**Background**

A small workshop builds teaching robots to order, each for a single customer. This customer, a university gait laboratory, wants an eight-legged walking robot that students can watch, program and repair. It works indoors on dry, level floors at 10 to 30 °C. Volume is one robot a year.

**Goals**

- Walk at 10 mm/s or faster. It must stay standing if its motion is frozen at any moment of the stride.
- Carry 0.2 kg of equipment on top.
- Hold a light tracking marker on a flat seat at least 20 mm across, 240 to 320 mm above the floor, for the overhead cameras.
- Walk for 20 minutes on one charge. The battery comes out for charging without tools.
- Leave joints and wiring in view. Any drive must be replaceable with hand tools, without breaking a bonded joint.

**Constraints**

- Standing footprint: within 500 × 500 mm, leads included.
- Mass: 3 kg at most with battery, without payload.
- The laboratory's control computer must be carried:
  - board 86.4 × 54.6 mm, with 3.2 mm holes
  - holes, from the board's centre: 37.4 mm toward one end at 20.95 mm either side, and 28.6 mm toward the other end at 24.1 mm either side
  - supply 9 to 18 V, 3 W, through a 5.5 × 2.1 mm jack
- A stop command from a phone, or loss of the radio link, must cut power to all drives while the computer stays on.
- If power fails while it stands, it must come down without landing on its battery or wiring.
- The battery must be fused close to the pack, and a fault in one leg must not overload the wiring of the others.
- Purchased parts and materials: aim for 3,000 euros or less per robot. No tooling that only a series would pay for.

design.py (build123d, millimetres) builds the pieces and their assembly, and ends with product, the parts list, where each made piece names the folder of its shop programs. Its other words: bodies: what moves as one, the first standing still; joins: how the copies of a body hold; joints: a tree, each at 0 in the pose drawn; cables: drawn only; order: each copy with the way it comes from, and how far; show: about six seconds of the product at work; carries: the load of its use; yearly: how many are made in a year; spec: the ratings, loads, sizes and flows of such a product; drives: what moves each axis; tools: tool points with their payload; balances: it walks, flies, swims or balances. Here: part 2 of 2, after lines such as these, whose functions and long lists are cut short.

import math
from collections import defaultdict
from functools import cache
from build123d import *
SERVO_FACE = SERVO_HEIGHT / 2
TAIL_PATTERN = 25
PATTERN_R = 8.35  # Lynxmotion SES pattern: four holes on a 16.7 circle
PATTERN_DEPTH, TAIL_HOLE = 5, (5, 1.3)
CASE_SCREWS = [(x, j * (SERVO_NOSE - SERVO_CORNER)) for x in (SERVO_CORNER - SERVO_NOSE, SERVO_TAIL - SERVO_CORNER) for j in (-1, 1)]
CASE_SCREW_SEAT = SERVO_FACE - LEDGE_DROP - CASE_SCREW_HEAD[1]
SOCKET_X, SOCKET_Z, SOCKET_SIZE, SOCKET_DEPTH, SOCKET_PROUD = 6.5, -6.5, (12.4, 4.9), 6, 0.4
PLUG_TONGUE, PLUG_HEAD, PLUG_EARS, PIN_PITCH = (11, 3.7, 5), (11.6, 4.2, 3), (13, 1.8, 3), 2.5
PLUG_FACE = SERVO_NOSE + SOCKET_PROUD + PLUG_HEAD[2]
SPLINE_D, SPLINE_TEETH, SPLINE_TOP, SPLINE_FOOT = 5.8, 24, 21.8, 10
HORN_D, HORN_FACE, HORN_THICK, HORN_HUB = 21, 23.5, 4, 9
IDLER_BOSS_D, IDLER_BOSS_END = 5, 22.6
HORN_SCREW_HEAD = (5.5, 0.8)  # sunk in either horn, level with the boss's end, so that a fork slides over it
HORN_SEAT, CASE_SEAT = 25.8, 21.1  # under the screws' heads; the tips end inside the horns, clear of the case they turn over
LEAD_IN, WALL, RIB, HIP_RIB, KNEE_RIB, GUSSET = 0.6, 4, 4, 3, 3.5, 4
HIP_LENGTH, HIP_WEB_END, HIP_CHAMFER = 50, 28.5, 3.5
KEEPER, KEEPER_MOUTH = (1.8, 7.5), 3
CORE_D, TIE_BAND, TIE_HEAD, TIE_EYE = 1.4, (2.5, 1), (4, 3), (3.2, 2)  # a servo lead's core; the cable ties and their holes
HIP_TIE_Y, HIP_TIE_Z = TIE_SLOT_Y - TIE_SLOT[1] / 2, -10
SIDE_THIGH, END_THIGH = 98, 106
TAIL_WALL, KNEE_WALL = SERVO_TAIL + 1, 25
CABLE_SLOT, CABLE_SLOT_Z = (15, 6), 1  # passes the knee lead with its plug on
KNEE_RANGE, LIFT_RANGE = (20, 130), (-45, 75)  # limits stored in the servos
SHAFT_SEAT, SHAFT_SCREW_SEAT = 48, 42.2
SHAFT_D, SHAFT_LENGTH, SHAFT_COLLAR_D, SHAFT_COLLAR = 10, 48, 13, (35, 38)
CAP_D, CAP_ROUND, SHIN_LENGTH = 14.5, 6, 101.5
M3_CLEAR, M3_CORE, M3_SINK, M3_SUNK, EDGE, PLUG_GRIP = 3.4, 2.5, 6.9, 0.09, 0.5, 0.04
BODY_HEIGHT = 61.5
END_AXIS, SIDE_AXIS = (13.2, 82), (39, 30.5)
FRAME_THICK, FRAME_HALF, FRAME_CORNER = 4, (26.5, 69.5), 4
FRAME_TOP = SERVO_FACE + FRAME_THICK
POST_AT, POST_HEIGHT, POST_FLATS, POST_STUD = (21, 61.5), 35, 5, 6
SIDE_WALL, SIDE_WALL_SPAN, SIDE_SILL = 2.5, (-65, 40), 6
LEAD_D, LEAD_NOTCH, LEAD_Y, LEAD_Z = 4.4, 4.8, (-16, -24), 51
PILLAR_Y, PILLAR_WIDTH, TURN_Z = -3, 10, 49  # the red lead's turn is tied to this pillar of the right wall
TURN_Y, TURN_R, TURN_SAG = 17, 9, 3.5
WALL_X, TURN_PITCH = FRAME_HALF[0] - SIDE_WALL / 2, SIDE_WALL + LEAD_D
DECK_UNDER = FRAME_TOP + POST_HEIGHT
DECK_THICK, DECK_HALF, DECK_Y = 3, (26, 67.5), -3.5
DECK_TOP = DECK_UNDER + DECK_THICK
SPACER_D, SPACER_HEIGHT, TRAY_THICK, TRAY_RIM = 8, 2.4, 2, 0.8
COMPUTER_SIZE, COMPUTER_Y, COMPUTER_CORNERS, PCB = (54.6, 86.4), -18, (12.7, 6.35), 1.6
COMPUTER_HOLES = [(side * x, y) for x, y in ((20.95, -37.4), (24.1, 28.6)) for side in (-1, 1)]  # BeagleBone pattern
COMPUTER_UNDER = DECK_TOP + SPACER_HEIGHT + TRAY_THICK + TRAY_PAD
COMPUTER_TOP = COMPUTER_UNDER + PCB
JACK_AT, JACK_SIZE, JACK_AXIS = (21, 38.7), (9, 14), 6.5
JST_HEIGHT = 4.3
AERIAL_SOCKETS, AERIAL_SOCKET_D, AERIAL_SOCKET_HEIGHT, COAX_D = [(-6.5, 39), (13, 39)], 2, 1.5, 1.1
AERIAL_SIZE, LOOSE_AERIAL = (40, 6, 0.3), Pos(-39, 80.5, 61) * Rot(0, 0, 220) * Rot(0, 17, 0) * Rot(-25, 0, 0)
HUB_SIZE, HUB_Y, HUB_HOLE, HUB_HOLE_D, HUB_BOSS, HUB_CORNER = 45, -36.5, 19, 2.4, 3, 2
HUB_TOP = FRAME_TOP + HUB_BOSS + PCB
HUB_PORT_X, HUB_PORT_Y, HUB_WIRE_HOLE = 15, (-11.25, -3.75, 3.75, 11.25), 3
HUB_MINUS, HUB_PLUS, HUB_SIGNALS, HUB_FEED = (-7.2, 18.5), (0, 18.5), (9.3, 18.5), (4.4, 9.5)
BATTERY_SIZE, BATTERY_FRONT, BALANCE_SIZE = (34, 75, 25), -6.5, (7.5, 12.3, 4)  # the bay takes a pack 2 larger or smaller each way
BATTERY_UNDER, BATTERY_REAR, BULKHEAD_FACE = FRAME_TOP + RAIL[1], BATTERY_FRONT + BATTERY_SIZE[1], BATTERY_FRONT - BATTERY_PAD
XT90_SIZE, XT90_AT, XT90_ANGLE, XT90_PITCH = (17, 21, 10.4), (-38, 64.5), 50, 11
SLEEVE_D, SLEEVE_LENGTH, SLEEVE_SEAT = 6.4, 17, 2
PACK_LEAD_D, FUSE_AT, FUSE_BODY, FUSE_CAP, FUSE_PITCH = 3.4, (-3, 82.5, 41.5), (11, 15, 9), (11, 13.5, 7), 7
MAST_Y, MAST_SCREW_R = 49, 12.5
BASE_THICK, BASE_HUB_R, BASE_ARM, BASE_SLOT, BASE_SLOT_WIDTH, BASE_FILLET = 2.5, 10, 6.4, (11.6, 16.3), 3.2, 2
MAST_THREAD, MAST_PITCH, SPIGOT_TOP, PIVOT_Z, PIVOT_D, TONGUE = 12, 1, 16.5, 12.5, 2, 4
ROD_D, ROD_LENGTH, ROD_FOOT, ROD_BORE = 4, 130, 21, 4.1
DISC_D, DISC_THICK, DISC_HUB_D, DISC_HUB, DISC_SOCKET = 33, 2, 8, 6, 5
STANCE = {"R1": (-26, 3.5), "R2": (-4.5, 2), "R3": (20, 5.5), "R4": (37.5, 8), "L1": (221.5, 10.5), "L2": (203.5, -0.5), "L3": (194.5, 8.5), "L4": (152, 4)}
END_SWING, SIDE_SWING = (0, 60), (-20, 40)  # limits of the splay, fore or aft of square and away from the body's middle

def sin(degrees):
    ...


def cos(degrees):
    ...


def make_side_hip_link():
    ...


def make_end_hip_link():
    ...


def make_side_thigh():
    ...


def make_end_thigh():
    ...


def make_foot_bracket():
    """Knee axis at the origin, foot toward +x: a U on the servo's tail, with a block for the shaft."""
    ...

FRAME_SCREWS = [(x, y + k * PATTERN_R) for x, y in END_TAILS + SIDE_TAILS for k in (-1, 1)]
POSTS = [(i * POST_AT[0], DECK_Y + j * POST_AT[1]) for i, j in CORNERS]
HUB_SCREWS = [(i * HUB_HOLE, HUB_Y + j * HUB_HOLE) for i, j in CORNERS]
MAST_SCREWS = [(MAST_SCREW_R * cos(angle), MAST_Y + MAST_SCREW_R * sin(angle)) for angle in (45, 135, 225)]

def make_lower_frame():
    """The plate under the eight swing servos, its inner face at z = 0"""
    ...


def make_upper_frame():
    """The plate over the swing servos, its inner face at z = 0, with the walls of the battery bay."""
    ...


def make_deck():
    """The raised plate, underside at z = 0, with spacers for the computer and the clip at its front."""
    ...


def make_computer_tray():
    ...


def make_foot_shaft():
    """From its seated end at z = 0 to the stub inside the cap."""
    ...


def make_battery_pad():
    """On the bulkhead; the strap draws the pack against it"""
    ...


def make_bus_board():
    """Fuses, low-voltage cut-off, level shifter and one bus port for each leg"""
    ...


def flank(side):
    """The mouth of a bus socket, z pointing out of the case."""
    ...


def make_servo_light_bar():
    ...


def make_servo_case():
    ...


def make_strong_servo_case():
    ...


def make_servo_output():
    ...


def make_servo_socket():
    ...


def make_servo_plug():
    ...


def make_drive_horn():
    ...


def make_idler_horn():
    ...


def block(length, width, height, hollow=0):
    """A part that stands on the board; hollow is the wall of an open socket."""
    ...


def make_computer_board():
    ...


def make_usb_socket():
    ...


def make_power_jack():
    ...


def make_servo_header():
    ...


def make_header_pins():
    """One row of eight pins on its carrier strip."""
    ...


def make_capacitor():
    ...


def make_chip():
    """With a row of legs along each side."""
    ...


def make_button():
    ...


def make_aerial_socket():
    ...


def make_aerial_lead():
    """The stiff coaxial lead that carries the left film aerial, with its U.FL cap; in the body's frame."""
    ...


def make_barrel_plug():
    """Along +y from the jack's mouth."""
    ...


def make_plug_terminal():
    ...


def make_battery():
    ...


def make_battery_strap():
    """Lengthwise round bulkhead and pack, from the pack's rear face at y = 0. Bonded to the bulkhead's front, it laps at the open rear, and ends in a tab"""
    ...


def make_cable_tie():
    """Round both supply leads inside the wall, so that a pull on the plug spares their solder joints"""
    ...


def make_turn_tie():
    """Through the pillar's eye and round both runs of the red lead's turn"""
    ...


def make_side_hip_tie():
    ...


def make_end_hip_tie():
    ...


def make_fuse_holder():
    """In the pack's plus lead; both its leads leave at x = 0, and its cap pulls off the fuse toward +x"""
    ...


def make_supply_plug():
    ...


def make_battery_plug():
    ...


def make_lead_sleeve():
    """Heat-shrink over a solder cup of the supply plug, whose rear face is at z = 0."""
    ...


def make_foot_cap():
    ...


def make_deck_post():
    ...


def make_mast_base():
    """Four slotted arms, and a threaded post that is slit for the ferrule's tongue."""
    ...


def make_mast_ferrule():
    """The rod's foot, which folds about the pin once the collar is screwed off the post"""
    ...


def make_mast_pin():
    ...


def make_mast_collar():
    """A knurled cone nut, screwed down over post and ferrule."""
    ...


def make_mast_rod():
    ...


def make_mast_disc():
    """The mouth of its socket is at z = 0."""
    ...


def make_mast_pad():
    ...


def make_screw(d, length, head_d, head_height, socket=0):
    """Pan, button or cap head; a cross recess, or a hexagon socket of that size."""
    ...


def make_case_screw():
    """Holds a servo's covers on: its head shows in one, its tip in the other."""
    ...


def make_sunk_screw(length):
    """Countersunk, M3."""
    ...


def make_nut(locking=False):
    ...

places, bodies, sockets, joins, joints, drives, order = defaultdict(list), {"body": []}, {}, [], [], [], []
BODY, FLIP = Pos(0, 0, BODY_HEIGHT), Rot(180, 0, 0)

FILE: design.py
X, Y, Z = Vector(1, 0, 0), Vector(0, 1, 0), Vector(0, 0, 1)


def copy(piece, body, place):
    places[piece].append(place)
    name = f"{piece}-{len(places[piece])}"
    bodies.setdefault(body, []).append(name)
    return name


def spot(frame, point=(0, 0, 0)):
    return (frame * Pos(*point)).position


def way(frame, direction):
    return spot(frame, direction) - frame.position


def listed(vector, digits=3):
    return [round(v, digits) for v in vector]


def put(names, frame=None, direction=Z, travel=12):
    step = {"put": names if isinstance(names, list) else [names]}
    return step if frame is None else {**step, "from": listed(way(frame, direction), 6), "travel": travel}


def foot_drop(tuck):
    """How far under the knee the cap touches the floor."""
    return (SHIN_LENGTH - CAP_ROUND) * cos(tuck) + (CAP_D / 2 - CAP_ROUND) * abs(sin(tuck)) + CAP_ROUND


class Leg:
    """The frames of one leg. Each has x along its link; hand is +1 where the drive horns lie toward its +y."""

    def __init__(self, name):
        self.name, self.row = name, int(name[1])
        self.side, self.end = (1 if name[0] == "R" else -1), (-1 if self.row < 3 else 1)
        self.corner, self.hand = self.row in (1, 4), -self.side * self.end
        self.length = END_THIGH if self.corner else SIDE_THIGH
        self.heading, tuck = STANCE[name]
        self.lift = math.degrees(math.asin((foot_drop(tuck) - BODY_HEIGHT) / self.length))
        self.bend = self.lift + 90 + tuck
        x, y = END_AXIS if self.corner else SIDE_AXIS
        self.root = BODY * Pos(self.side * x, self.end * y, 0)
        self.hip = self.root * Rot(0, 0, self.heading)
        self.thigh = self.hip * Pos(HIP_LENGTH, 0, 0) * Rot(0, -self.lift, 0)
        self.shin = self.thigh * Pos(self.length, 0, 0) * Rot(0, self.bend, 0)
        self.swing_servo = self.root * Rot(0, 0, -90 * self.end if self.corner else 90 + 90 * self.side)
        self.lying = Rot(-90 * self.hand, 0, 0)
        self.hip_body, self.thigh_body, self.shin_body = (f"{name} {link}" for link in ("hip", "thigh", "shin"))

    def splay(self, heading):
        """The angle by which a heading points away from the body's middle, fore or aft of square."""
        return self.end * (heading if self.side > 0 else 180 - heading)


def add_servo(joint, case_body, case, horn_body, horn, strong=False):
    """A servo with both horns screwed on, built aside as a group; gives the steps that screw a fork to its horns."""
    kind = "Strong servo" if strong else "Servo"
    unit = [copy(f"{kind} case", case_body, case), copy(f"{kind} output", horn_body, horn), copy(f"{kind} light bar", case_body, case)]
    unit += [copy(f"{kind} screw", case_body, case * Pos(x, y, -CASE_SCREW_SEAT) * FLIP) for x, y in CASE_SCREWS]
    sockets[joint] = {side: copy(f"{kind} socket", case_body, case * flank(side)) for side in (-1, 1)}
    order.append({"group": f"{joint} servo", "steps": [
        put(unit + list(sockets[joint].values())),
        put(copy("Drive horn", horn_body, horn), horn), put(copy("Horn screw", horn_body, horn * Pos(0, 0, IDLER_BOSS_END)), horn),
        put(copy("Idler horn", horn_body, horn * FLIP), horn, -Z), put(copy("Horn screw", case_body, case * FLIP * Pos(0, 0, IDLER_BOSS_END)), horn, -Z)]})
    drives.append({"joint": joint, "by": unit[:2], "rated": 0.57 if strong else 0.27, "peak": 2.84 if strong else 1.4, "speed": 360})
    upper, lower = ([copy("Link screw", horn_body, face * Pos(0, k * PATTERN_R, HORN_SEAT)) for k in (-1, 1)] for face in (horn, horn * FLIP))
    if strong:  # all four screws share the stronger servo's torque
        upper += [copy("Link screw", horn_body, horn * Pos(k * PATTERN_R, 0, HORN_SEAT)) for k in (-1, 1)]
    return [put(upper, horn), put(lower, horn, -Z)]


def plug_in(joint, body, case, side, aside=0):
    """The step that plugs a lead into one flank of a servo; with aside, the plug first comes down so far toward the servo's tail."""
    plug = copy("Servo plug", body, case * flank(side))
    joins.append([plug, sockets[joint][side], "press"])
    if aside:
        return {"put": [plug], "path": [listed(way(case, move)) for move in ((0, 7 * side, 0), (aside, 0, 0), (0, 0, 70))]}
    return put(plug, case * flank(side), travel=8)


def tail_screws(body, case):
    return [put([copy("Link screw", body, face * Pos(TAIL_PATTERN, k * PATTERN_R, CASE_SEAT)) for k in (-1, 1)], face) for face in (case, case * FLIP)]


def add_leg(leg):
    """Builds the leg aside; gives the steps that fix it to the body."""
    name, size = leg.name, "End" if leg.corner else "Side"
    lift_case, knee_case = leg.thigh * leg.lying, leg.shin * leg.lying
    on_swing = add_servo(f"{name} swing", "body", leg.swing_servo, leg.hip_body, leg.hip)
    if not leg.corner:
        order[-1]["steps"].append(plug_in(f"{name} swing", "body", leg.swing_servo, leg.hand))
    on_lift = add_servo(f"{name} lift", leg.thigh_body, lift_case, leg.hip_body, leg.hip * Pos(HIP_LENGTH, 0, 0) * leg.lying, leg.corner)
    on_knee = add_servo(f"{name} knee", leg.shin_body, knee_case, leg.thigh_body, leg.thigh * Pos(leg.length, 0, 0) * leg.lying)
    seat = leg.shin * Pos(SHAFT_SEAT, 0, 0) * Rot(0, 90, 0)
    shaft, cap = copy("Foot shaft", leg.shin_body, seat * Rot(0, 0, 90)), copy("Foot cap", leg.shin_body, seat * Pos(0, 0, SHAFT_COLLAR[1]))
    joins.append([cap, shaft, "press"])
    order.append({"group": f"{name} shin", "steps": [
        put(copy("Foot bracket", leg.shin_body, leg.shin)), put(shaft, seat, travel=16),
        put(copy("Shaft screw", leg.shin_body, seat * Pos(0, 0, SHAFT_SCREW_SEAT - SHAFT_SEAT) * FLIP), seat, -Z, 45), put(cap, seat, travel=14),
        put(f"@{name} knee servo", leg.shin, -X, 30), *tail_screws(leg.shin_body, knee_case)]})
    hip = copy(f"{size} hip link", leg.hip_body, leg.hip)
    hip_steps = [put(hip)]
    if leg.row < 4:  # the hip lead is laid into its keeper and tied while the link is bare
        tie = copy(f"{size} hip tie", leg.hip_body, leg.hip * Pos(0, 0, HIP_TIE_Z))
        joins.append([tie, hip, "tie"])
        hip_steps.append({"put": [tie], "in_place": "tied"})
    order.append({"group": f"{name} hip link", "steps": hip_steps})
    order.append({"group": f"{name} leg", "steps": [
        put(copy(f"{size} thigh", leg.thigh_body, leg.thigh)), put(f"@{name} lift servo", leg.thigh, -X, 30), *tail_screws(leg.thigh_body, lift_case),
        put(f"@{name} shin", leg.thigh, X, 70), *on_knee,
        # The knee lead is pushed through the thigh's slot, and then plugged in at both ends
        plug_in(f"{name} lift", leg.thigh_body, lift_case, leg.hand), plug_in(f"{name} knee", leg.shin_body, knee_case, -leg.hand),
        put(f"@{name} hip link", leg.hip, -X, 30), *on_lift]})
    splay = leg.splay(leg.heading)
    low, high = END_SWING if leg.corner else SIDE_SWING
    for joint, on, moves, frame, axis, span in (
            ("swing", "body", leg.hip_body, leg.hip, Z * -leg.hand, (low - splay, high - splay)),
            ("lift", leg.hip_body, leg.thigh_body, leg.thigh, -Y, [a - leg.lift for a in LIFT_RANGE]),
            ("knee", leg.thigh_body, leg.shin_body, leg.shin, Y, [a - leg.bend for a in KNEE_RANGE])):
        joints.append({"name": f"{name} {joint}", "type": "hinge", "on": on, "moves": moves, "at": listed(frame.position), "axis": listed(way(frame, axis), 6), "range": listed(span, 1)})
    return [put(f"@{name} leg", leg.hip, X, 35), *on_swing,
            plug_in(f"{name} swing", "body", leg.swing_servo, -leg.hand, 14 if leg.corner else -2), plug_in(f"{name} lift", leg.thigh_body, lift_case, -leg.hand)]


def fix_swing_servo(leg):
    """Each goes between its keys on the lower frame, and is screwed down before it is let go."""
    screws = [copy("Link screw", "body", leg.swing_servo * FLIP * Pos(TAIL_PATTERN + k * PATTERN_R * leg.corner, k * PATTERN_R * (not leg.corner), CASE_SEAT)) for k in (-1, 1)]
    return [put(f"@{leg.name} swing servo", BODY, travel=45), put(screws, BODY, -Z)]


def on_body(piece, points, z, turn=Rot(0, 0, 0)):
    return [copy(piece, "body", BODY * Pos(x, y, z) * turn) for x, y in points]


LEGS = [Leg(name) for name in STANCE]
lower_frame, upper_frame = on_body("Lower frame", [(0, 0)], -SERVO_FACE), on_body("Upper frame", [(0, 0)], SERVO_FACE)
leg_steps = [step for leg in LEGS for step in add_leg(leg)]

# A leg has its whole swing once its neighbours have made way: the splay that each other row takes for it
MAKE_WAY = {1: {2: -15, 3: 20, 4: 40}, 2: {1: 60, 3: 30, 4: 50}, 3: {4: 60, 2: 30, 1: 50}, 4: {3: -15, 2: 20, 1: 40}}
for leg, swing in zip(LEGS, joints[::3]):
    swing["after"] = {f"{other.name} swing": round(MAKE_WAY[leg.row][other.row] - other.splay(other.heading), 1) for other in LEGS if other.side == leg.side and other is not leg}

# The strap is threaded through both slots of the bare frame and bonded to the bulkhead's front, before board and deck cover them.
battery, strap = on_body("Battery", [(0, BATTERY_FRONT)], BATTERY_UNDER), on_body("Battery strap", [(0, BATTERY_REAR)], BATTERY_UNDER)
cushion = on_body("Battery pad", [(0, BULKHEAD_FACE)], BATTERY_UNDER + BATTERY_SIZE[2] / 2, Rot(-90, 0, 0))
order.append({"group": "upper frame", "steps": [
    put(upper_frame), put(cushion, BODY, Y, 85), {"put": strap, "in_place": "threaded"},
    put(on_body("Deck post", POSTS, FRAME_TOP), BODY), put(on_body("Post screw", POSTS, SERVO_FACE + M3_SUNK, FLIP), BODY, -Z)]})

# The computer's sockets and chips, in its own plan
SIGNAL_SOCKETS = [(-25, y) for y in (10, 0.5, -9, -18.5, -27.5)] + [(-20.8, y) for y in (10, 0.5, -9, -18.5, -27.5)] + [(-16.5, 0.5)]
FRONT_SOCKETS = [(x, y) for x in (6.5, 13.8) for y in (-34, -38.5)]
COMPUTER = BODY * Pos(0, COMPUTER_Y, COMPUTER_TOP)
computer = on_body("Computer board", [(0, COMPUTER_Y)], COMPUTER_UNDER) + [
    copy(piece, "body", COMPUTER * Pos(*at) * Rot(0, 0, angle)) for piece, points, angle in (
        ("Computer processor", [(1, -6)], 0), ("Computer radio", [(3.5, 33)], 0), ("Computer USB socket", [(-18.3, 39)], 0), ("Computer power jack", [JACK_AT], 0),
        ("Computer chip", [(21.5, -4), (21.5, -13)], 0), ("Computer chip", [(1.5, 20), (2, 12)], 90), ("Computer button", [(-13, 15 + 4.5 * k) for k in range(4)], 0),
        ("Computer small chip", [(19, 18), (11, 21)], 0), ("Computer inductor", [(-13.5, -27.5)], 0), ("Computer diode", [(0.6, -33.5)], 0),
        ("Computer ceramic", [(-6, 32), (-6, 28.5), (-6, 24), (-6, 21.5), (-5.5, 12), (-5.5, 9.5)], 0), ("Computer ceramic", [(16, -5), (16, -8.5)], 90),
        ("Computer lamp", [(15.5, 26.5), (11, 16.5), (14.5, 13.5), (18, 11), (18, 8.5), (18, 6)], 0),
        ("Computer header", [(9, -25.5)], 0), ("Computer pins", [(9, -25.5 + 2.54 * k, 1) for k in (-1, 0, 1)], 0), ("Computer capacitor", [(-5, -28)], 0),
        ("Computer socket", SIGNAL_SOCKETS + [(24.3, -27), (23, 6)], 90), ("Computer socket", FRONT_SOCKETS, 0),
        ("Computer motor socket", [(x, y) for x in (-13.5, -8.5) for y in (-34, -38.5)], 0), ("Computer aerial socket", AERIAL_SOCKETS, 0))
    for at in points]
JACK = COMPUTER * Pos(JACK_AT[0], JACK_AT[1] + JACK_SIZE[1] / 2, JACK_AXIS)
barrel = [copy("Barrel plug", "body", JACK), copy("Barrel plug terminal", "body", JACK)]
joins += [[part, "Computer header-1", "press"] if "pins" in part else [part, computer[0], "solder"] for part in computer[1:]]
joins.append([barrel[0], "Computer power jack-1", "press"])

MAST = BODY * Pos(0, MAST_Y, DECK_TOP)
DISC = MAST * Pos(0, 0, ROD_FOOT + ROD_LENGTH - DISC_SOCKET)
mast = [copy(f"Mast {part}", "body", place) for part, place in (
    ("base", MAST), ("ferrule", MAST), ("pin", MAST * Pos(0, 0, PIVOT_Z)), ("collar", MAST), ("rod", MAST * Pos(0, 0, ROD_FOOT)),
    ("disc", DISC), ("pad", DISC * Pos(0, 0, DISC_HUB + DISC_THICK)))]
joins += [[f"Mast {part}-1", f"Mast {other}-1", "glue"] for part, other in (("rod", "ferrule"), ("rod", "disc"), ("pad", "disc"))]
computer_screws = [(x, COMPUTER_Y + y) for x, y in COMPUTER_HOLES]
order.append({"group": "deck", "steps": [
    put(on_body("Deck", [(0, 0)], DECK_UNDER)), put(on_body("Computer tray", [(0, COMPUTER_Y)], DECK_TOP + SPACER_HEIGHT), BODY, travel=30), put(computer, BODY, travel=30),
    put(on_body("Computer screw", computer_screws, DECK_UNDER + M3_SUNK, FLIP), BODY, -Z, 20), put(on_body("Lock nut", computer_screws, COMPUTER_TOP), BODY),
    put(mast, BODY), put(on_body("Mast screw", MAST_SCREWS, DECK_UNDER + M3_SUNK, FLIP), BODY, -Z),
    # The mast's nuts come in sideways, under its disc
    {"put": on_body("Lock nut", MAST_SCREWS[:2], DECK_TOP + BASE_THICK), "path": [[0, 0, 8], [0, 20, 0]]},
    {"put": on_body("Lock nut", MAST_SCREWS[2:], DECK_TOP + BASE_THICK), "path": [[0, 0, 8], [-30, 0, 0]]}]})

XT90 = BODY * Pos(*XT90_AT, DECK_UNDER - XT90_SIZE[2] / 2) * Rot(0, 0, XT90_ANGLE)
supply_plug, battery_plug = copy("Supply plug", "body", XT90), copy("Battery plug", "body", XT90 * Rot(0, 0, 180))
sleeves = [copy(piece, "body", XT90 * Pos(-XT90_SIZE[0], pole * XT90_PITCH / 2, 0) * Rot(0, -90, 0)) for piece, pole in (("Plus sleeve", -1), ("Minus sleeve", 1))]
REAR_AERIAL = BODY * Pos(DECK_HALF[0] - 1 - AERIAL_SIZE[0] / 2, DECK_Y + DECK_HALF[1], DECK_UNDER + AERIAL_SIZE[1] / 2) * Rot(-90, 0, 0)
aerial, aerial_lead = copy("Film aerial", "body", BODY * LOOSE_AERIAL * Pos(AERIAL_SIZE[0] / 2, 0, 0)), copy("Aerial lead", "body", BODY)
rear_aerial = copy("Film aerial", "body", REAR_AERIAL)
SPLICE = BODY * Pos(39, -18, 34) * Rot(0, 0, 25)
splice = copy("Signal connector", "body", SPLICE)
BALANCE, FUSE = BODY * Pos(13, 82, 31) * Rot(0, 0, 90), BODY * Pos(*FUSE_AT)
balance_plug, fuse_holder = copy("Balance plug", "body", BALANCE), copy("Fuse holder", "body", FUSE)
cable_tie = on_body("Cable tie", [(SIDE_WALL - FRAME_HALF[0], sum(LEAD_Y) / 2)], LEAD_Z)
turn_tie = on_body("Turn tie", [(WALL_X, PILLAR_Y - TIE_BAND[0] / 2)], TURN_Z, Rot(0, 0, 90))
joins += [[supply_plug, battery_plug, "press"], [*strap, *battery, "tie"], [*strap, *upper_frame, "glue"], [*cushion, *upper_frame, "glue"], [*turn_tie, *upper_frame, "tie"],
          [aerial_lead, "Computer aerial socket-1", "press"], [aerial_lead, aerial, "solder"], [rear_aerial, "Deck-1", "glue"]]
order += [
    put(lower_frame), *[step for leg in LEGS for step in fix_swing_servo(leg)],
    put("@upper frame", BODY), put(on_body("Link screw", FRAME_SCREWS, CASE_SEAT), BODY, travel=40),
    # The bus board comes with its supply leads soldered in, which drop into the wall's notches
    put(on_body("Bus board", [(0, HUB_Y)], HUB_TOP - PCB), BODY, travel=45), put(on_body("Board screw", HUB_SCREWS, HUB_TOP), BODY, travel=40),
    {"put": cable_tie, "in_place": "tied"}, {"put": turn_tie, "in_place": "tied"}, *leg_steps,
    put("@deck", BODY, travel=15), put(on_body("Nut", POSTS, DECK_TOP), BODY), put(barrel, BODY, Y, 15),
    put([aerial, aerial_lead], BODY), put(rear_aerial, BODY, Y), put(splice, BODY, X),
    # The battery slides in last, from the rear between the strap's open ends, which are then lapped; it comes out for charging without a tool
    put(battery, BODY, Y, BATTERY_SIZE[1] + 25),
    put(balance_plug, BODY, Y), put(fuse_holder, BODY, Y), put(battery_plug, XT90, X), put([supply_plug, *sleeves], XT90, -X)]


# ================================================================ cables
cables = []


def stations(body, frame, *points):
    """Points on one body: (x, y, z), or ((x, y, z), direction) where the direction is given."""
    return [(body, spot(frame, p[0]), way(frame, p[1])) if len(p) == 2 else (body, spot(frame, p), None) for p in points]


def headed(path):
    """Gives each point without a direction the one halfway between its two legs."""
    return [(body, at, (aim or (at - path[k - 1][1]).normalized() + (path[k + 1][1] - at).normalized()).normalized()) for k, (body, at, aim) in enumerate(path)]


def wire(d, finish, path):
    cables.append({"d": d, "finish": finish, "through": [[body, listed(at, 2), listed(aim)] for body, at, aim in headed(path)]})


def ribbon(path, across, finishes=("black rubber",) * 4, d=CORE_D, end_pitch=PIN_PITCH):
    """Cores side by side; across gives the way of the ribbon's width at each point."""
    path, spread = headed(path), []
    for (_, _, aim), hint in zip(path, across, strict=True):
        side = (hint - aim * hint.dot(aim)).normalized()
        spread.append(-side if spread and side.dot(spread[-1]) < 0 else side)
    for core, finish in enumerate(finishes):
        offset = core - (len(finishes) - 1) / 2
        wire(d, finish, [(body, at + side * offset * (end_pitch if k in (0, len(path) - 1) else d + 0.05), aim) for k, ((body, at, aim), side) in enumerate(zip(path, spread))])


def plug_end(body, case, side, leaving):
    return stations(body, case, ((SOCKET_X, side * PLUG_FACE, SOCKET_Z), (0, side * leaving, 0)))


def flat_side(path, first, last):
    """The width of a ribbon that bends the easy way: square to the plane of each bend, and along the pins at its plugs."""
    across = [first]
    for a, b, c in zip(path, path[1:], path[2:]):
        normal = (b[1] - a[1]).cross(c[1] - b[1]).normalized()
        across.append((normal * (1 if normal.dot(across[-1]) > 0 else -1) + across[-1] * 0.8).normalized())
    return across + [last]


# The loop of each hip lead over its lift servo, and down toward the keeper on the hip's web: y toward the drive side
HIP_LOOPS = {"R1": [(56, -16, 30), (53, -32, 33), (38, -32, 33), (32, -17, 27), (30.5, -5, 15)], "R2": [(54, 0, 30), (42, 6, 39), (33.5, -5, 32), (30.5, -5, 17)],
             "R3": [(48, -2, 30), (40, 9, 33), (33, 9, 26), (30.5, 3, 15)], "L1": [(53, -12, 30), (57, -2, 39), (44, 12, 33), (31.3, 4, 16)],
             "L2": [(50, -6, 32), (44, -11, 38), (35, -13, 30), (30.5, -5, 16)], "L3": [(51, -7, 31), (47, 5, 38), (37, 12, 30), (30.5, 4, 16)],
             "R4": [(50, -11, 30), (36, -13, 42), (18, -4, 43)], "L4": [(59, -15, 33), (58, -25, 45), (32, -19, 41)]}
# Its way on from the tie, for end and side legs: points on the hip, then on the swing servo, each with the way of the ribbon's width
HIP_CURLS = {True: ([((30, 3.5, -18.5), (0, 1, 1)), ((31.5, 13.5, -19.5), (1, -0.3, 0.7)), ((30, 19.5, -20.5), (0.9, 0.6, 0.4)), ((27.5, 22.5, -19), (0.1, 1, 1)), ((21, 24, -11), (1, 0.9, -0.3))], []),
             False: ([((30.5, 3, -17.5), (-0.4, 1, 1)), ((31.5, 11, -19.5), (-0.8, 0, 1)), ((29.5, 16, -18.5), (-0.7, -0.4, 1)), ((23, 20.5, -14.5), (0.4, -0.9, 0.8))],
                     [((-14.5, 24, -0.5), (-0.4, -0.4, 1)), ((-7.5, 27, 6.5), (-1, -0.1, 1)), ((0.5, 28, 6.5), (1, 0.2, 0.8)), ((6, 26, -0.5), (1, 0.2, 0))])}


def add_leads(leg):
    s, i, j, knee = leg.hand, leg.side, leg.end, leg.length
    lift_case, knee_case, pins = leg.thigh * leg.lying, leg.shin * leg.lying, way(leg.swing_servo, X)

    def on(body, frame, *points):
        return stations(body, frame, *[(x, s * y, z) for x, y, z in points])

    def trunk(*points):
        return stations("body", BODY, *[(i * x, y, z) for x, y, z in points])

    # Bus board to the swing servo
    port = stations("body", BODY, ((i * HUB_PORT_X, HUB_Y + HUB_PORT_Y[leg.row - 1], HUB_TOP), Z))
    route, across = {
        1: (trunk((13, -53, 41), (10, -64, 38), (14, -72, 33), (27, -71, 33), (33.5, -65, 22), (33.5, -73, -1)), [X, X, X + Y * i, Y, Y, Y]),
        2: (trunk((12, -47, 47), (5, -62, 46), (9, -74, 41), (24, -74, 39), (33, -59, 27), (32, -54, 2)), [X, X, X + Y * i, Y, X, X]),
        3: (trunk((18, -28, 40), (21.3, -16, 36), (22, 4, 32), (22, 34, 33), (28, 47, 33), (32, 53, 12), (32, 53, -1)), [X, X + Z * i, Z, Z, X + Z * i, X, X]),
        4: (trunk((17, -23, 38), (21, -15, 44.5), (22, 6, 39.5), (22, 36, 39.5), (30, 52, 38), (32.5, 64, 20), (32.5, 73, -1)), [X, X + Z * i, Z, Z, Z, Y, Y])}[leg.row]
    if leg.name == "L2":  # this one lies across the front hip
        route = trunk((11, -47, 47), (0, -59, 49), (-5, -73, 43), (7, -82, 35), (26, -83, 34), (37, -70, 34), (34, -57, 20), (32.5, -55, -1))
        across = [X, X, X, Y, Y, X + Y, X, X]
    ribbon(port + route + plug_end("body", leg.swing_servo, -s if leg.corner else s, -1), [X, *across, pins])

    path = plug_end(leg.thigh_body, lift_case, -s, 1) + on(leg.hip_body, leg.hip, *HIP_LOOPS[leg.name])
    if leg.row == 4:
        path += trunk((32, 68, 33), (34.5, 66, 19), (34, 73, -1)) + plug_end("body", leg.swing_servo, -s, -1)
        across = flat_side(path[:5], way(leg.thigh, X), Y) + [Y, Y, pins]
    else:
        across = flat_side(path, way(leg.thigh, X), way(leg.hip, Y)) + [way(leg.hip, Y)] * 3
        path += stations(leg.hip_body, leg.hip, *[((HIP_WEB_END + KEEPER[0] / 2, 0, z), -Z) for z in (RIB, -RIB)])
        path += stations(leg.hip_body, leg.hip, ((HIP_WEB_END + CORE_D / 2, 0, HIP_TIE_Z - TIE_BAND[0] / 2), -Z))
        # From its tie it passes under the lift cheek, well above the hip's underside; an upright curl beside the swing servo pays out as the leg swings
        on_hip, on_servo = HIP_CURLS[leg.corner]
        for body, frame, sense, points in ((leg.hip_body, leg.hip, s, on_hip), ("body", leg.swing_servo, -s, on_servo)):
            path += stations(body, frame, *[(x, sense * y, z) for (x, y, z), _ in points])
            across += [way(frame, (x, sense * y, z)) for _, (x, y, z) in points]
        path += plug_end("body", leg.swing_servo, -s, -1)
        across.append(pins)
    ribbon(path, across)

    # Lift servo, through the thigh's slot, up its knee wall and round the knee, to the knee servo
    path = plug_end(leg.thigh_body, lift_case, s, 1) + on(leg.thigh_body, leg.thigh, (14, -5, -23), (30, -1, -20), (42, 0, -16.5), (46, 0, -7))
    path += stations(leg.thigh_body, leg.thigh, ((53, 0, CABLE_SLOT_Z), X), ((knee - KNEE_WALL, 0, 0), X), ((knee - 19.8, 0, 5.5), Z))
    across = [way(leg.thigh, X), way(leg.thigh, Y + X * 0.6 * s)] + [way(leg.thigh, Y)] * 6
    if leg.name in ("R1", "R2"):
        loop = on(leg.thigh_body, leg.thigh, (knee - 17, 4, 17), (knee - 4, 17, 23), (knee + 12, 17, 17)) + on(leg.shin_body, leg.shin, (-4, 8, 20), (4, -2, 23))
    else:
        loop = on(leg.thigh_body, leg.thigh, (knee - 18, -6, 18), (knee - 8, -24, 20), (knee + 2, -34, 6)) + on(leg.shin_body, leg.shin, (7, -31, 12), (7, -16, 23))
    loop += plug_end(leg.shin_body, knee_case, -s, -1)
    ribbon(path + loop, across + flat_side(path[-1:] + loop, across[-1], way(leg.shin, X))[1:])

def add_harness():
    def run(*points):
        return stations("body", BODY, *points)

    def on_hub(at, direction=-Z, shift=(0, 0)):
        return run(((at[0] + shift[0], HUB_Y + at[1] + shift[1], HUB_TOP), direction))

    def at_plug(end, pole, direction):
        return stations("body", XT90, ((end * XT90_SIZE[0], pole * XT90_PITCH / 2, 0), direction))

    def through_wall(y):
        return run(((-FRAME_HALF[0], y, LEAD_Z), X), ((SIDE_WALL + TIE_BAND[0] - FRAME_HALF[0], y, LEAD_Z), X))

    def from_pack(x, z):
        return run(((x, BATTERY_REAR, z), Y))

    def from_sleeve(pole):
        return at_plug(-1, pole, -X) + stations("body", XT90, ((-XT90_SIZE[0] - SLEEVE_LENGTH, pole * XT90_PITCH / 2, 0), -X))

    def past_pillar(side, *ys):
        return run(*[((WALL_X + side * TURN_PITCH / 2, PILLAR_Y + y, TURN_Z), -side * Y) for y in ys])

    def at_fuse(side, direction):
        return stations("body", FUSE, ((0, side * FUSE_PITCH / 2, 0), direction))

    # Supply plug to the bus board; the red lead crosses the body and makes one turn on the right, whose two runs are tied to the pillar
    band, centre = TIE_BAND[0] / 2, WALL_X - TURN_PITCH / 2 + TURN_R
    turn = run(((10, LEAD_Y[0], 50.5), X), ((18.3, -12.5, 49.7), X + Y)) + past_pillar(-1, -band, band)
    turn += run(*[((centre - TURN_R * cos(a), TURN_Y + TURN_R * sin(a), TURN_Z - TURN_SAG), X * sin(a) + Y * cos(a)) for a in range(0, 226, 45)])
    turn += run(((31.3, 4.7, 47.7), Z * 0.4 - X - Y)) + past_pillar(1, band, -PILLAR_WIDTH / 2) + run((23.5, -18, 50.5), (13, -21.5, 49.5), (2.5, -20, 40.5))
    wire(LEAD_D, "red plastic", from_sleeve(-1) + run((-60, 19, 49), (-55, -2, 48), (-40, -14, 50)) + through_wall(LEAD_Y[0]) + turn + on_hub(HUB_PLUS))
    wire(LEAD_D, "black rubber", from_sleeve(1) + run((-64, 27, 56), (-54, 4, 57), (-44, -18, 55)) + through_wall(LEAD_Y[1]) + run((-10.5, -20.5, 43)) + on_hub(HUB_MINUS))

    # Battery to its plug, the plus lead through the fuse that hangs just behind the pack; and its balance lead, for the charger
    wire(PACK_LEAD_D, "red plastic", from_pack(-14, FUSE_AT[2]) + run(((-10.8, 75.9, FUSE_AT[2]), X + Y)) + at_fuse(-1, X))
    wire(PACK_LEAD_D, "red plastic", at_fuse(1, -X) + run((-12.5, 85, 45)) + at_plug(1, -1, -X))
    wire(PACK_LEAD_D, "black rubber", from_pack(-14, 35) + run((-13.5, 84, 36.5), (-17.5, 90, 42), (-24, 89.5, 49)) + at_plug(1, 1, -X))
    ribbon(from_pack(13, 33) + stations("body", BALANCE, ((-BALANCE_SIZE[0] / 2, 0, BALANCE_SIZE[2] / 2), X)),
           [X, X], ("red plastic", "black rubber", "black rubber", "black rubber"), 1.3, 1.4)

    # Bus board to the computer's barrel plug: green is plus, to the centre pin
    for pole, finish in ((-1, "green plastic"), (1, "blue plastic")):
        path = stations("body", JACK, ((2.5 * pole, 26, 0), Y)) + run((27, 60.5 - 1.5 * pole, 75), (32 - pole, 53.5, 67))
        path += run(*[(x + 0.7 * pole, y, z - 0.5 * pole) for x, y, z in ((38, 36, 58), (49, 14, 52), (43, -7, 49), (30, -26, 52), (12, -29, 50))])
        wire(1.3, finish, path + on_hub(HUB_FEED, shift=(0, 1.25 * pole)))

    # Computer to the bus board: the serial port's four wires go on through a connector and a coloured ribbon
    pin = 0
    for (x, y), arch, count in ((SIGNAL_SOCKETS[1], -15, 4), (SIGNAL_SOCKETS[10], -22, 2), (SIGNAL_SOCKETS[8], -30, 2)):
        for k in range(count):
            fan, along = 1.3 * (pin - 3.5), y + count / 2 - 0.5 - k
            path = stations("body", COMPUTER, ((x, along, JST_HEIGHT - 2.8), Z))
            path += run((x + 6, COMPUTER_Y + along, 81), (2, arch - 1.2 * k, 82), (21, -19 - fan, 81), (33 - fan / 3, -19 - fan, 69), (35 - fan / 3, -19 - fan, 54))
            if pin < 4:
                path += stations("body", SPLICE, ((-1.5, 2.25 - 1.5 * pin, 3.5), -Z))
            else:
                path += run((28, -17 - fan, 46), (17, -15 - fan, 45)) + on_hub(HUB_SIGNALS, shift=(pin - 3.5, 0))
            wire(0.9, "black rubber" if pin == 7 else "white plastic", path)
            pin += 1
    ribbon(stations("body", SPLICE, ((3.5, 0, 1.75), X)) + run((52, -10, 37), (53, -3, 44), (41, -4, 44), (29, -13, 44), (18, -15.5, 46), (9, -17.5, 38)) + on_hub(HUB_SIGNALS, shift=(-2, 0)),
           [Y, Y - X, Y - X * 0.3, Y, Y, Y, Y - X, -X], ("green plastic", "blue plastic", "#7a4fa0 plastic", "grey plastic"), 1, 1)

    # Computer to the rear aerial
    wire(COAX_D, "grey plastic", stations("body", COMPUTER, ((*AERIAL_SOCKETS[1], 1), Y)) + run((12, 39.5, 71), (12.5, 58.5, 70), (13, 68.5, 67.5)) + stations("body", REAR_AERIAL, ((8, 0, AERIAL_SIZE[2]), -Z)))


for leg in LEGS:
    add_leads(leg)
add_harness()


# The side feet walk as close in as the knees fold, and the stronger end legs press a little lower, to spare the side legs' lift servos
STRIDE, STEP_HEIGHT, STEP_SECONDS, END_PRESS = 36, 16, 0.2, 0.15
GAIT_REACH, GAIT_SPLAY, STEP_OUT = {True: 134, False: 111}, {True: 53, False: 8}, {True: 6, False: 12}  # end legs, side legs
GAIT_ORDER = ("R4", "L2", "R3", "L1", "R2", "L4", "R1", "L3")


def reach_for(leg, forward, raised=False):
    """The joint values that bring the foot so far ahead of its walking place, on the floor or raised."""
    splay, reach = GAIT_SPLAY[leg.corner], GAIT_REACH[leg.corner] + STEP_OUT[leg.corner] * raised
    out, along = reach * cos(splay), reach * sin(splay) - leg.end * forward
    shin, tuck = SHIN_LENGTH - CAP_ROUND, 0
    for _ in range(3):  # as the shin tucks in, the cap rolls outward and onto its edge
        run = math.hypot(out, along) - HIP_LENGTH + CAP_ROUND * math.radians(tuck)
        drop = BODY_HEIGHT + END_PRESS * leg.corner - STEP_HEIGHT * raised - (foot_drop(tuck) - shin * cos(tuck))
        bend = math.degrees(math.acos((run**2 + drop**2 - leg.length**2 - shin**2) / (2 * leg.length * shin)))
        lift = math.degrees(math.atan2(shin * sin(bend), leg.length + shin * cos(bend)) - math.atan2(drop, run))
        tuck = bend - lift - 90
    values = math.degrees(math.atan2(along, out)) - leg.splay(leg.heading), lift - leg.lift, bend - leg.bend
    return {f"{leg.name} {joint}": round(v, 2) for joint, v in zip(("swing", "lift", "knee"), values)}


def gait(phase):
    """Each foot is carried forward in its own phase, and pushes back through the other seven."""
    move = {}
    for leg in LEGS:
        own = (phase - GAIT_ORDER.index(leg.name) - 1) % 8
        move |= reach_for(leg, 0, raised=True) if own > 7 else reach_for(leg, STRIDE * (0.5 - own / 7))
    return move


def wave(leg, lift, bend):
    return {f"{leg.name} lift": round(lift - leg.lift, 1), f"{leg.name} knee": round(bend - leg.bend, 1)}


show = [{"light": True, "seconds": 0.2}, {"move": gait(0), "seconds": 0.5},
        *[{"move": gait(half / 2), "seconds": STEP_SECONDS, "steady": True} for half in range(1, 19)],
        *[{"move": wave(LEGS[0], lift, bend), "seconds": 0.45} for lift, bend in ((55, 110), (60, 40), (45, 110))],
        {"move": {joint["name"]: 0 for joint in joints}, "seconds": 0.6}]


def copies(piece, shape):
    return [place * shape for place in places[piece]]


if __name__ == "__main__":
    assembly = Compound(children=[
        *copies("Lower frame", make_lower_frame()),  # Lower frame
        *copies("Upper frame", make_upper_frame()),  # Upper frame
        *copies("Deck", make_deck()),  # Deck
        *copies("Computer tray", make_computer_tray()),  # Computer tray
        *copies("Side hip link", make_side_hip_link()),  # Side hip link
        *copies("End hip link", make_end_hip_link()),  # End hip link
        *copies("Side thigh", make_side_thigh()),  # Side thigh
        *copies("End thigh", make_end_thigh()),  # End thigh
        *copies("Foot bracket", make_foot_bracket()),  # Foot bracket
        *copies("Foot shaft", make_foot_shaft()),  # Foot shaft
        *copies("Foot cap", make_foot_cap()),  # Foot cap
        *copies("Mast base", make_mast_base()),  # Mast base
        *copies("Mast ferrule", make_mast_ferrule()),  # Mast ferrule
        *copies("Mast pin", make_mast_pin()),  # Mast pin
        *copies("Mast collar", make_mast_collar()),  # Mast collar
        *copies("Mast rod", make_mast_rod()),  # Mast rod
        *copies("Mast disc", make_mast_disc()),  # Mast disc
        *copies("Mast pad", make_mast_pad()),  # Mast pad
        *copies("Battery pad", make_battery_pad()),  # Battery pad
        *copies("Bus board", make_bus_board()),  # Bus board
        *copies("Servo case", make_servo_case()),  # Servo case
        *copies("Servo output", make_servo_output()),  # Servo output
        *copies("Servo light bar", make_servo_light_bar()),  # Servo light bar
        *copies("Servo socket", make_servo_socket()),  # Servo socket
        *copies("Servo screw", make_case_screw()),  # Servo screw
        *copies("Strong servo case", make_strong_servo_case()),  # Strong servo case
        *copies("Strong servo output", make_servo_output()),  # Strong servo output
        *copies("Strong servo light bar", make_servo_light_bar()),  # Strong servo light bar
        *copies("Strong servo socket", make_servo_socket()),  # Strong servo socket
        *copies("Strong servo screw", make_case_screw()),  # Strong servo screw
        *copies("Drive horn", make_drive_horn()),  # Drive horn
        *copies("Idler horn", make_idler_horn()),  # Idler horn
        *copies("Servo plug", make_servo_plug()),  # Servo plug
        *copies("Computer board", make_computer_board()),  # Computer board
        *copies("Computer processor", block(27, 27, 2.6)),  # Computer processor
        *copies("Computer radio", block(13.3, 13.4, 2)),  # Computer radio
        *copies("Computer USB socket", make_usb_socket()),  # Computer USB socket
        *copies("Computer power jack", make_power_jack()),  # Computer power jack
        *copies("Computer chip", make_chip()),  # Computer chip
        *copies("Computer small chip", block(3.4, 3.4, 1)),  # Computer small chip
        *copies("Computer inductor", block(7, 6.4, 3)),  # Computer inductor
        *copies("Computer diode", block(3.4, 5.6, 2.4)),  # Computer diode
        *copies("Computer ceramic", block(2.6, 1.6, 1.2)),  # Computer ceramic
        *copies("Computer lamp", block(1.8, 1, 0.7)),  # Computer lamp
        *copies("Computer button", make_button()),  # Computer button
        *copies("Computer header", make_servo_header()),  # Computer header
        *copies("Computer pins", make_header_pins()),  # Computer pins
        *copies("Computer capacitor", make_capacitor()),  # Computer capacitor
        *copies("Computer socket", block(7, 3.4, JST_HEIGHT, 0.6)),  # Computer socket
        *copies("Computer motor socket", block(4.6, 3.4, JST_HEIGHT, 0.6)),  # Computer motor socket
        *copies("Computer aerial socket", make_aerial_socket()),  # Computer aerial socket
        *copies("Film aerial", block(*AERIAL_SIZE)),  # Film aerial
        *copies("Aerial lead", make_aerial_lead()),  # Aerial lead
        *copies("Signal connector", block(7, 8, 3.5)),  # Signal connector
        *copies("Barrel plug", make_barrel_plug()),  # Barrel plug
        *copies("Barrel plug terminal", make_plug_terminal()),  # Barrel plug terminal
        *copies("Battery", make_battery()),  # Battery
        *copies("Battery strap", make_battery_strap()),  # Battery strap
        *copies("Battery plug", make_battery_plug()),  # Battery plug
        *copies("Balance plug", block(*BALANCE_SIZE)),  # Balance plug
        *copies("Supply plug", make_supply_plug()),  # Supply plug
        *copies("Plus sleeve", make_lead_sleeve()),  # Plus sleeve
        *copies("Minus sleeve", make_lead_sleeve()),  # Minus sleeve
        *copies("Fuse holder", make_fuse_holder()),  # Fuse holder
        *copies("Cable tie", make_cable_tie()),  # Cable tie
        *copies("Turn tie", make_turn_tie()),  # Turn tie
        *copies("Side hip tie", make_side_hip_tie()),  # Side hip tie
        *copies("End hip tie", make_end_hip_tie()),  # End hip tie
        *copies("Deck post", make_deck_post()),  # Deck post
        *copies("Link screw", make_screw(2, 6, 4, 1.6)),  # Link screw
        *copies("Horn screw", make_screw(3, 6, *HORN_SCREW_HEAD)),  # Horn screw
        *copies("Shaft screw", make_screw(3, 12, 5.5, 3, 2.5)),  # Shaft screw
        *copies("Computer screw", make_sunk_screw(16)),  # Computer screw
        *copies("Mast screw", make_sunk_screw(10)),  # Mast screw
        *copies("Board screw", make_screw(2.2, 6.5, 4.2, 1.8)),  # Board screw
        *copies("Post screw", make_sunk_screw(10)),  # Post screw
        *copies("Nut", make_nut()),  # Nut
        *copies("Lock nut", make_nut(locking=True)),  # Lock nut
    ])


def tapped(d, pitch, start, end, male=False):
    return {"male": male, "d": d, "pitch": pitch, "from": list(start), "to": list(end)}


PATTERN = [(PATTERN_R, 0), (0, PATTERN_R), (-PATTERN_R, 0), (0, -PATTERN_R)]
CASE_THREADS = [tapped(2, 0.4, (TAIL_PATTERN + x, y, k * SERVO_FACE), (TAIL_PATTERN + x, y, k * (SERVO_FACE - PATTERN_DEPTH))) for x, y in PATTERN for k in (-1, 1)]
CASE_THREADS.append(tapped(3, 0.5, (0, 0, -IDLER_BOSS_END), (0, 0, 7.5 - IDLER_BOSS_END)))
HORN_THREADS = [tapped(2, 0.4, (x, y, HORN_FACE), (x, y, HORN_FACE - HORN_THICK)) for x, y in PATTERN]
MAST_THREADS = {part: [tapped(MAST_THREAD, MAST_PITCH, (0, 0, BASE_THICK), (0, 0, SPIGOT_TOP), part == "base")] for part in ("base", "collar")}
PRINTED = {"material": "PLA", "finish": "#3a3a3c plastic"}  # carbon-fibre-filled PLA
RED = "#b0141e anodised aluminium"
BLACK_STEEL = {"finish": "blackened steel"}
MAST_STAND = "folding GPS stand for drones, with rod, disc and tape"
PIGTAIL = "XT90 male plug 40 A on 12 AWG leads"
BEAGLE = "BeagleBone Blue single-board computer 9-18 V 3 W"


def servo_pieces(kind, bought, grams):
    return {f"{kind} case": {"bought": bought, "finish": "black plastic", "grams": grams - 5.4, "threads": CASE_THREADS},
            f"{kind} output": {"bought": bought, "finish": "brass", "grams": 2.4, "threads": [tapped(3, 0.5, (0, 0, SPLINE_TOP), (0, 0, SPLINE_TOP - 7))]},
            f"{kind} screw": {"bought": bought, "finish": "steel", "grams": 0.5},
            f"{kind} light bar": {"bought": bought, "finish": "#8fd4ff plastic", "grams": 0.4},
            f"{kind} socket": {"bought": bought, "finish": "white plastic", "grams": 0.3}}


product = {
    "name": "Eight-legged walking robot",
    "yearly": 1,
    "pieces": {
        **{name: {"folder": name.lower().replace(" ", "_"), **PRINTED} for name in (
            "Lower frame", "Upper frame", "Deck", "Computer tray", "Side hip link", "End hip link", "Side thigh", "End thigh", "Foot bracket")},
        "Foot shaft": {"folder": "foot_shaft", "material": "aluminium 6061-T6", "finish": "aluminium"},
        **{f"Mast {part}": {"bought": MAST_STAND, "finish": finish, "grams": grams, "threads": MAST_THREADS.get(part, [])} for part, finish, grams in (
            ("base", RED, 6.5), ("ferrule", "aluminium", 1), ("pin", "steel", 0.2), ("collar", RED, 6.5), ("rod", "black plastic", 2.5), ("disc", RED, 5), ("pad", "#b8242c plastic", 0.3))},
        "Battery pad": {"folder": "battery_pad", "material": "foam", "finish": "black foam"},
        "Bus board": {"folder": "bus_board", "material": "FR4", "finish": "black plastic"},  # black solder mask
        **servo_pieces("Servo", "Lynxmotion LSS-ST1 smart servo 12 V 0.6 A", 58),
        **servo_pieces("Strong servo", "Lynxmotion LSS-HT1 smart servo 12 V 0.8 A", 63),
        "Drive horn": {"bought": "aluminium drive horn, 24-tooth spline", "material": "aluminium 6061-T6", "finish": "#1c1c1e anodised aluminium", "grams": 3.4, "threads": HORN_THREADS},
        "Idler horn": {"bought": "idler horn 21 mm", "material": "acetal (POM)", "finish": "black plastic", "grams": 1.8, "threads": HORN_THREADS},
        "Servo plug": {"bought": "Molex SPOX 5264 plug, 4 pins, 3 A", "material": "PA6", "finish": "white plastic", "grams": 0.5},
        **{f"Computer {part}": {"bought": BEAGLE, "finish": finish, "grams": grams} for part, finish, grams in (
            ("board", "#1c3f78 paint", 17), ("processor", "black plastic", 4), ("radio", "steel", 1), ("USB socket", "steel", 2), ("power jack", "black plastic", 1.5),
            ("small chip", "black plastic", 0.05), ("inductor", "#4a4644 plastic", 0.8), ("diode", "black plastic", 0.1), ("ceramic", "#c9a070 plastic", 0.02), ("lamp", "#9cf08c plastic", 0.01),
            ("chip", "black plastic", 0.2), ("button", "steel", 0.1), ("header", "black plastic", 0.6), ("pins", "brass", 0.3), ("capacitor", "aluminium", 0.4),
            ("socket", "#efe3c8 plastic", 0.15), ("motor socket", "#efe3c8 plastic", 0.1), ("aerial socket", "brass", 0.03))},
        "Film aerial": {"bought": "2.4 GHz film aerial on a U.FL lead", "material": "PET", "finish": "#b5651d plastic", "grams": 0.2},
        "Aerial lead": {"bought": "2.4 GHz film aerial on a U.FL lead", "material": "phosphor bronze", "finish": "grey plastic", "grams": 0.4},
        "Signal connector": {"bought": "wire-to-wire connector, 4 pins", "material": "PA6", "finish": "white plastic", "grams": 0.3},
        "Barrel plug": {"bought": "barrel plug 5.5 x 2.1 with screw terminal, 12 V 3 A", "finish": "black plastic", "grams": 4},
        "Barrel plug terminal": {"bought": "barrel plug 5.5 x 2.1 with screw terminal, 12 V 3 A", "finish": "#6fae5c plastic", "grams": 2},
        "Battery": {"bought": "LiPo battery pack 3S 11.1 V 2200 mAh 50C", "finish": "#22252b plastic", "grams": 140},
        "Battery strap": {"bought": "hook-and-loop strap 12 x 250", "material": "fabric", "finish": "black fabric", "grams": 2},
        "Battery plug": {"bought": "XT90 female plug 40 A", "material": "PA6", "finish": "#f2b632 plastic", "grams": 7},
        "Balance plug": {"bought": "JST XH plug, 4 pins", "material": "PA6", "finish": "white plastic", "grams": 0.4},
        "Fuse holder": {"bought": "in-line holder with cap and mini blade fuse 20 A 32 V, on 14 AWG leads", "material": "PVC", "finish": "black plastic", "grams": 4},
        **{name: {"bought": "cable tie 2.5 x 100, trimmed", "material": "PA6", "finish": "black plastic", "grams": 0.2}
           for name in ("Cable tie", "Turn tie", "Side hip tie", "End hip tie")},
        "Supply plug": {"bought": PIGTAIL, "material": "PA6", "finish": "#f2b632 plastic", "grams": 7},
        "Plus sleeve": {"bought": PIGTAIL, "finish": "#d8434a plastic", "grams": 0.2},
        "Minus sleeve": {"bought": PIGTAIL, "finish": "black plastic", "grams": 0.2},
        "Foot cap": {"bought": "rubber end cap 8.5 x 15", "material": "rubber", "finish": "black rubber", "grams": 2},
        "Deck post": {"bought": "nylon hexagon spacer M3 x 35, male-female", "material": "PA6", "finish": "black plastic", "grams": 0.8,
                      "threads": [tapped(3, 0.5, (0, 0, 0), (0, 0, 8)), tapped(3, 0.5, (0, 0, POST_HEIGHT), (0, 0, POST_HEIGHT + POST_STUD), True)]},
        # Screws that enter metal without a lock nut get a drop of weak thread locker, which no join names
        "Link screw": {"bought": "ISO7045 M2x6", **BLACK_STEEL},
        "Horn screw": {"bought": "wafer-head screw M3 x 6", "material": "bolt steel 23MnB4", "finish": "zinc steel", "grams": 0.4, "threads": [tapped(3, 0.5, (0, 0, -6), (0, 0, 0), True)]},
        "Shaft screw": {"bought": "ISO4762 M3x12", **BLACK_STEEL},
        "Computer screw": {"bought": "ISO10642 M3x16", "finish": "zinc steel"},
        "Mast screw": {"bought": "ISO10642 M3x10", **BLACK_STEEL},
        "Board screw": {"bought": "TAPPING 2.2x6.5"},
        "Post screw": {"bought": "nylon countersunk screw M3 x 10", "material": "PA6", "finish": "black plastic", "grams": 0.1,
                       "threads": [tapped(3, 0.5, (0, 0, -10), (0, 0, -2), True)]},
        "Nut": {"bought": "ISO4032 M3", **BLACK_STEEL},
        "Lock nut": {"bought": "ISO10511 M3", **BLACK_STEEL},
    },
    "bodies": bodies,
    "joins": joins,
    "joints": joints,
    # Walking on seven feet with the payload, a side foot bears 5.1 N at most: 0.23 N m at its lift, 0.14 at its knee; an end lift holds 0.36.
    # At 10.5 V, where the computer stops the drives, the ratings for 12 V have fallen to 0.24 and 0.50
    "drives": drives,
    "tools": [{"on": "Deck-1", "at": [0, 0, BODY_HEIGHT + DECK_TOP], "payload_kg": 0.2}],
    "carries": [{"on": ["Deck-1"], "newtons": 2}],
    "balances": True,  # it walks; without power it sinks onto its hips
    # Rails
    #   Battery: 3S lithium polymer, 11.1 V (12.6 full), 110 A at most -> in-line fuse (20 A) at the pack -> 14 AWG leads -> XT90 pair, the robot's only switch
    #   -> 12 AWG leads -> bus board. There fuse F1 (20 A) backs it up, and C1 and D2 damp the surge of plugging in. The pack is charged outside, on a balancing charger.
    #   Bus, 11.1 V, about 4 A walking and 15.2 A with all 24 servos stalled: switch Q1 -> fuses F3 to F10 (3 A) -> ports J1 to J8, one for each leg,
    #   1.8 A (side) or 2.0 A (end) on 3 A plugs and 22 AWG cores.
    #   Computer, 11.1 V 0.3 A, taken off ahead of Q1: switch Q4, which U3 opens under 9.9 V -> fuse F2 (1.1 A) -> J10 -> green and blue pair -> barrel plug.
    #   Logic, 5 V 10 mA: U1, from the computer's rail, for the level shifters U2 and U4.
    # Stop
    #   Q1 conducts only while the computer holds its run output high. The stop in the phone's app, loss of the radio link, a pack under 10.5 V,
    #   a watchdog reset or a pulled signal lead drops it: all 24 drives go dead, and the computer stays on. The robot itself has no button.
    # Loads
    #   Each servo holds its own motor, H-bridge and magnetic encoder, and has no brake. Its four-core lead carries supply, ground, transmit and receive:
    #   port -> swing servo -> hip lead -> lift servo -> knee lead -> knee servo.
    #   J11 -> white harness -> the computer's serial socket (1 ground, 2 its 3.3 V, which ends on an open pad, 3 receive, 4 transmit),
    #   its analogue socket (5 ground, 6 battery voltage) and one output (7 run, 8 ground).
    #   Inertial sensor, barometer and radio are on the computer; two grey coaxial leads go to the film aerials.
    "cables": cables,
    "order": order,
    "show": show,
    "spec": {"grams": 2550, "volts": 11.1,
             "loads": [{"joint": drive["joint"], "newton_metres": drive["peak"]} for drive in drives[:6]]},  # stall torques, in an end leg and a side leg
}
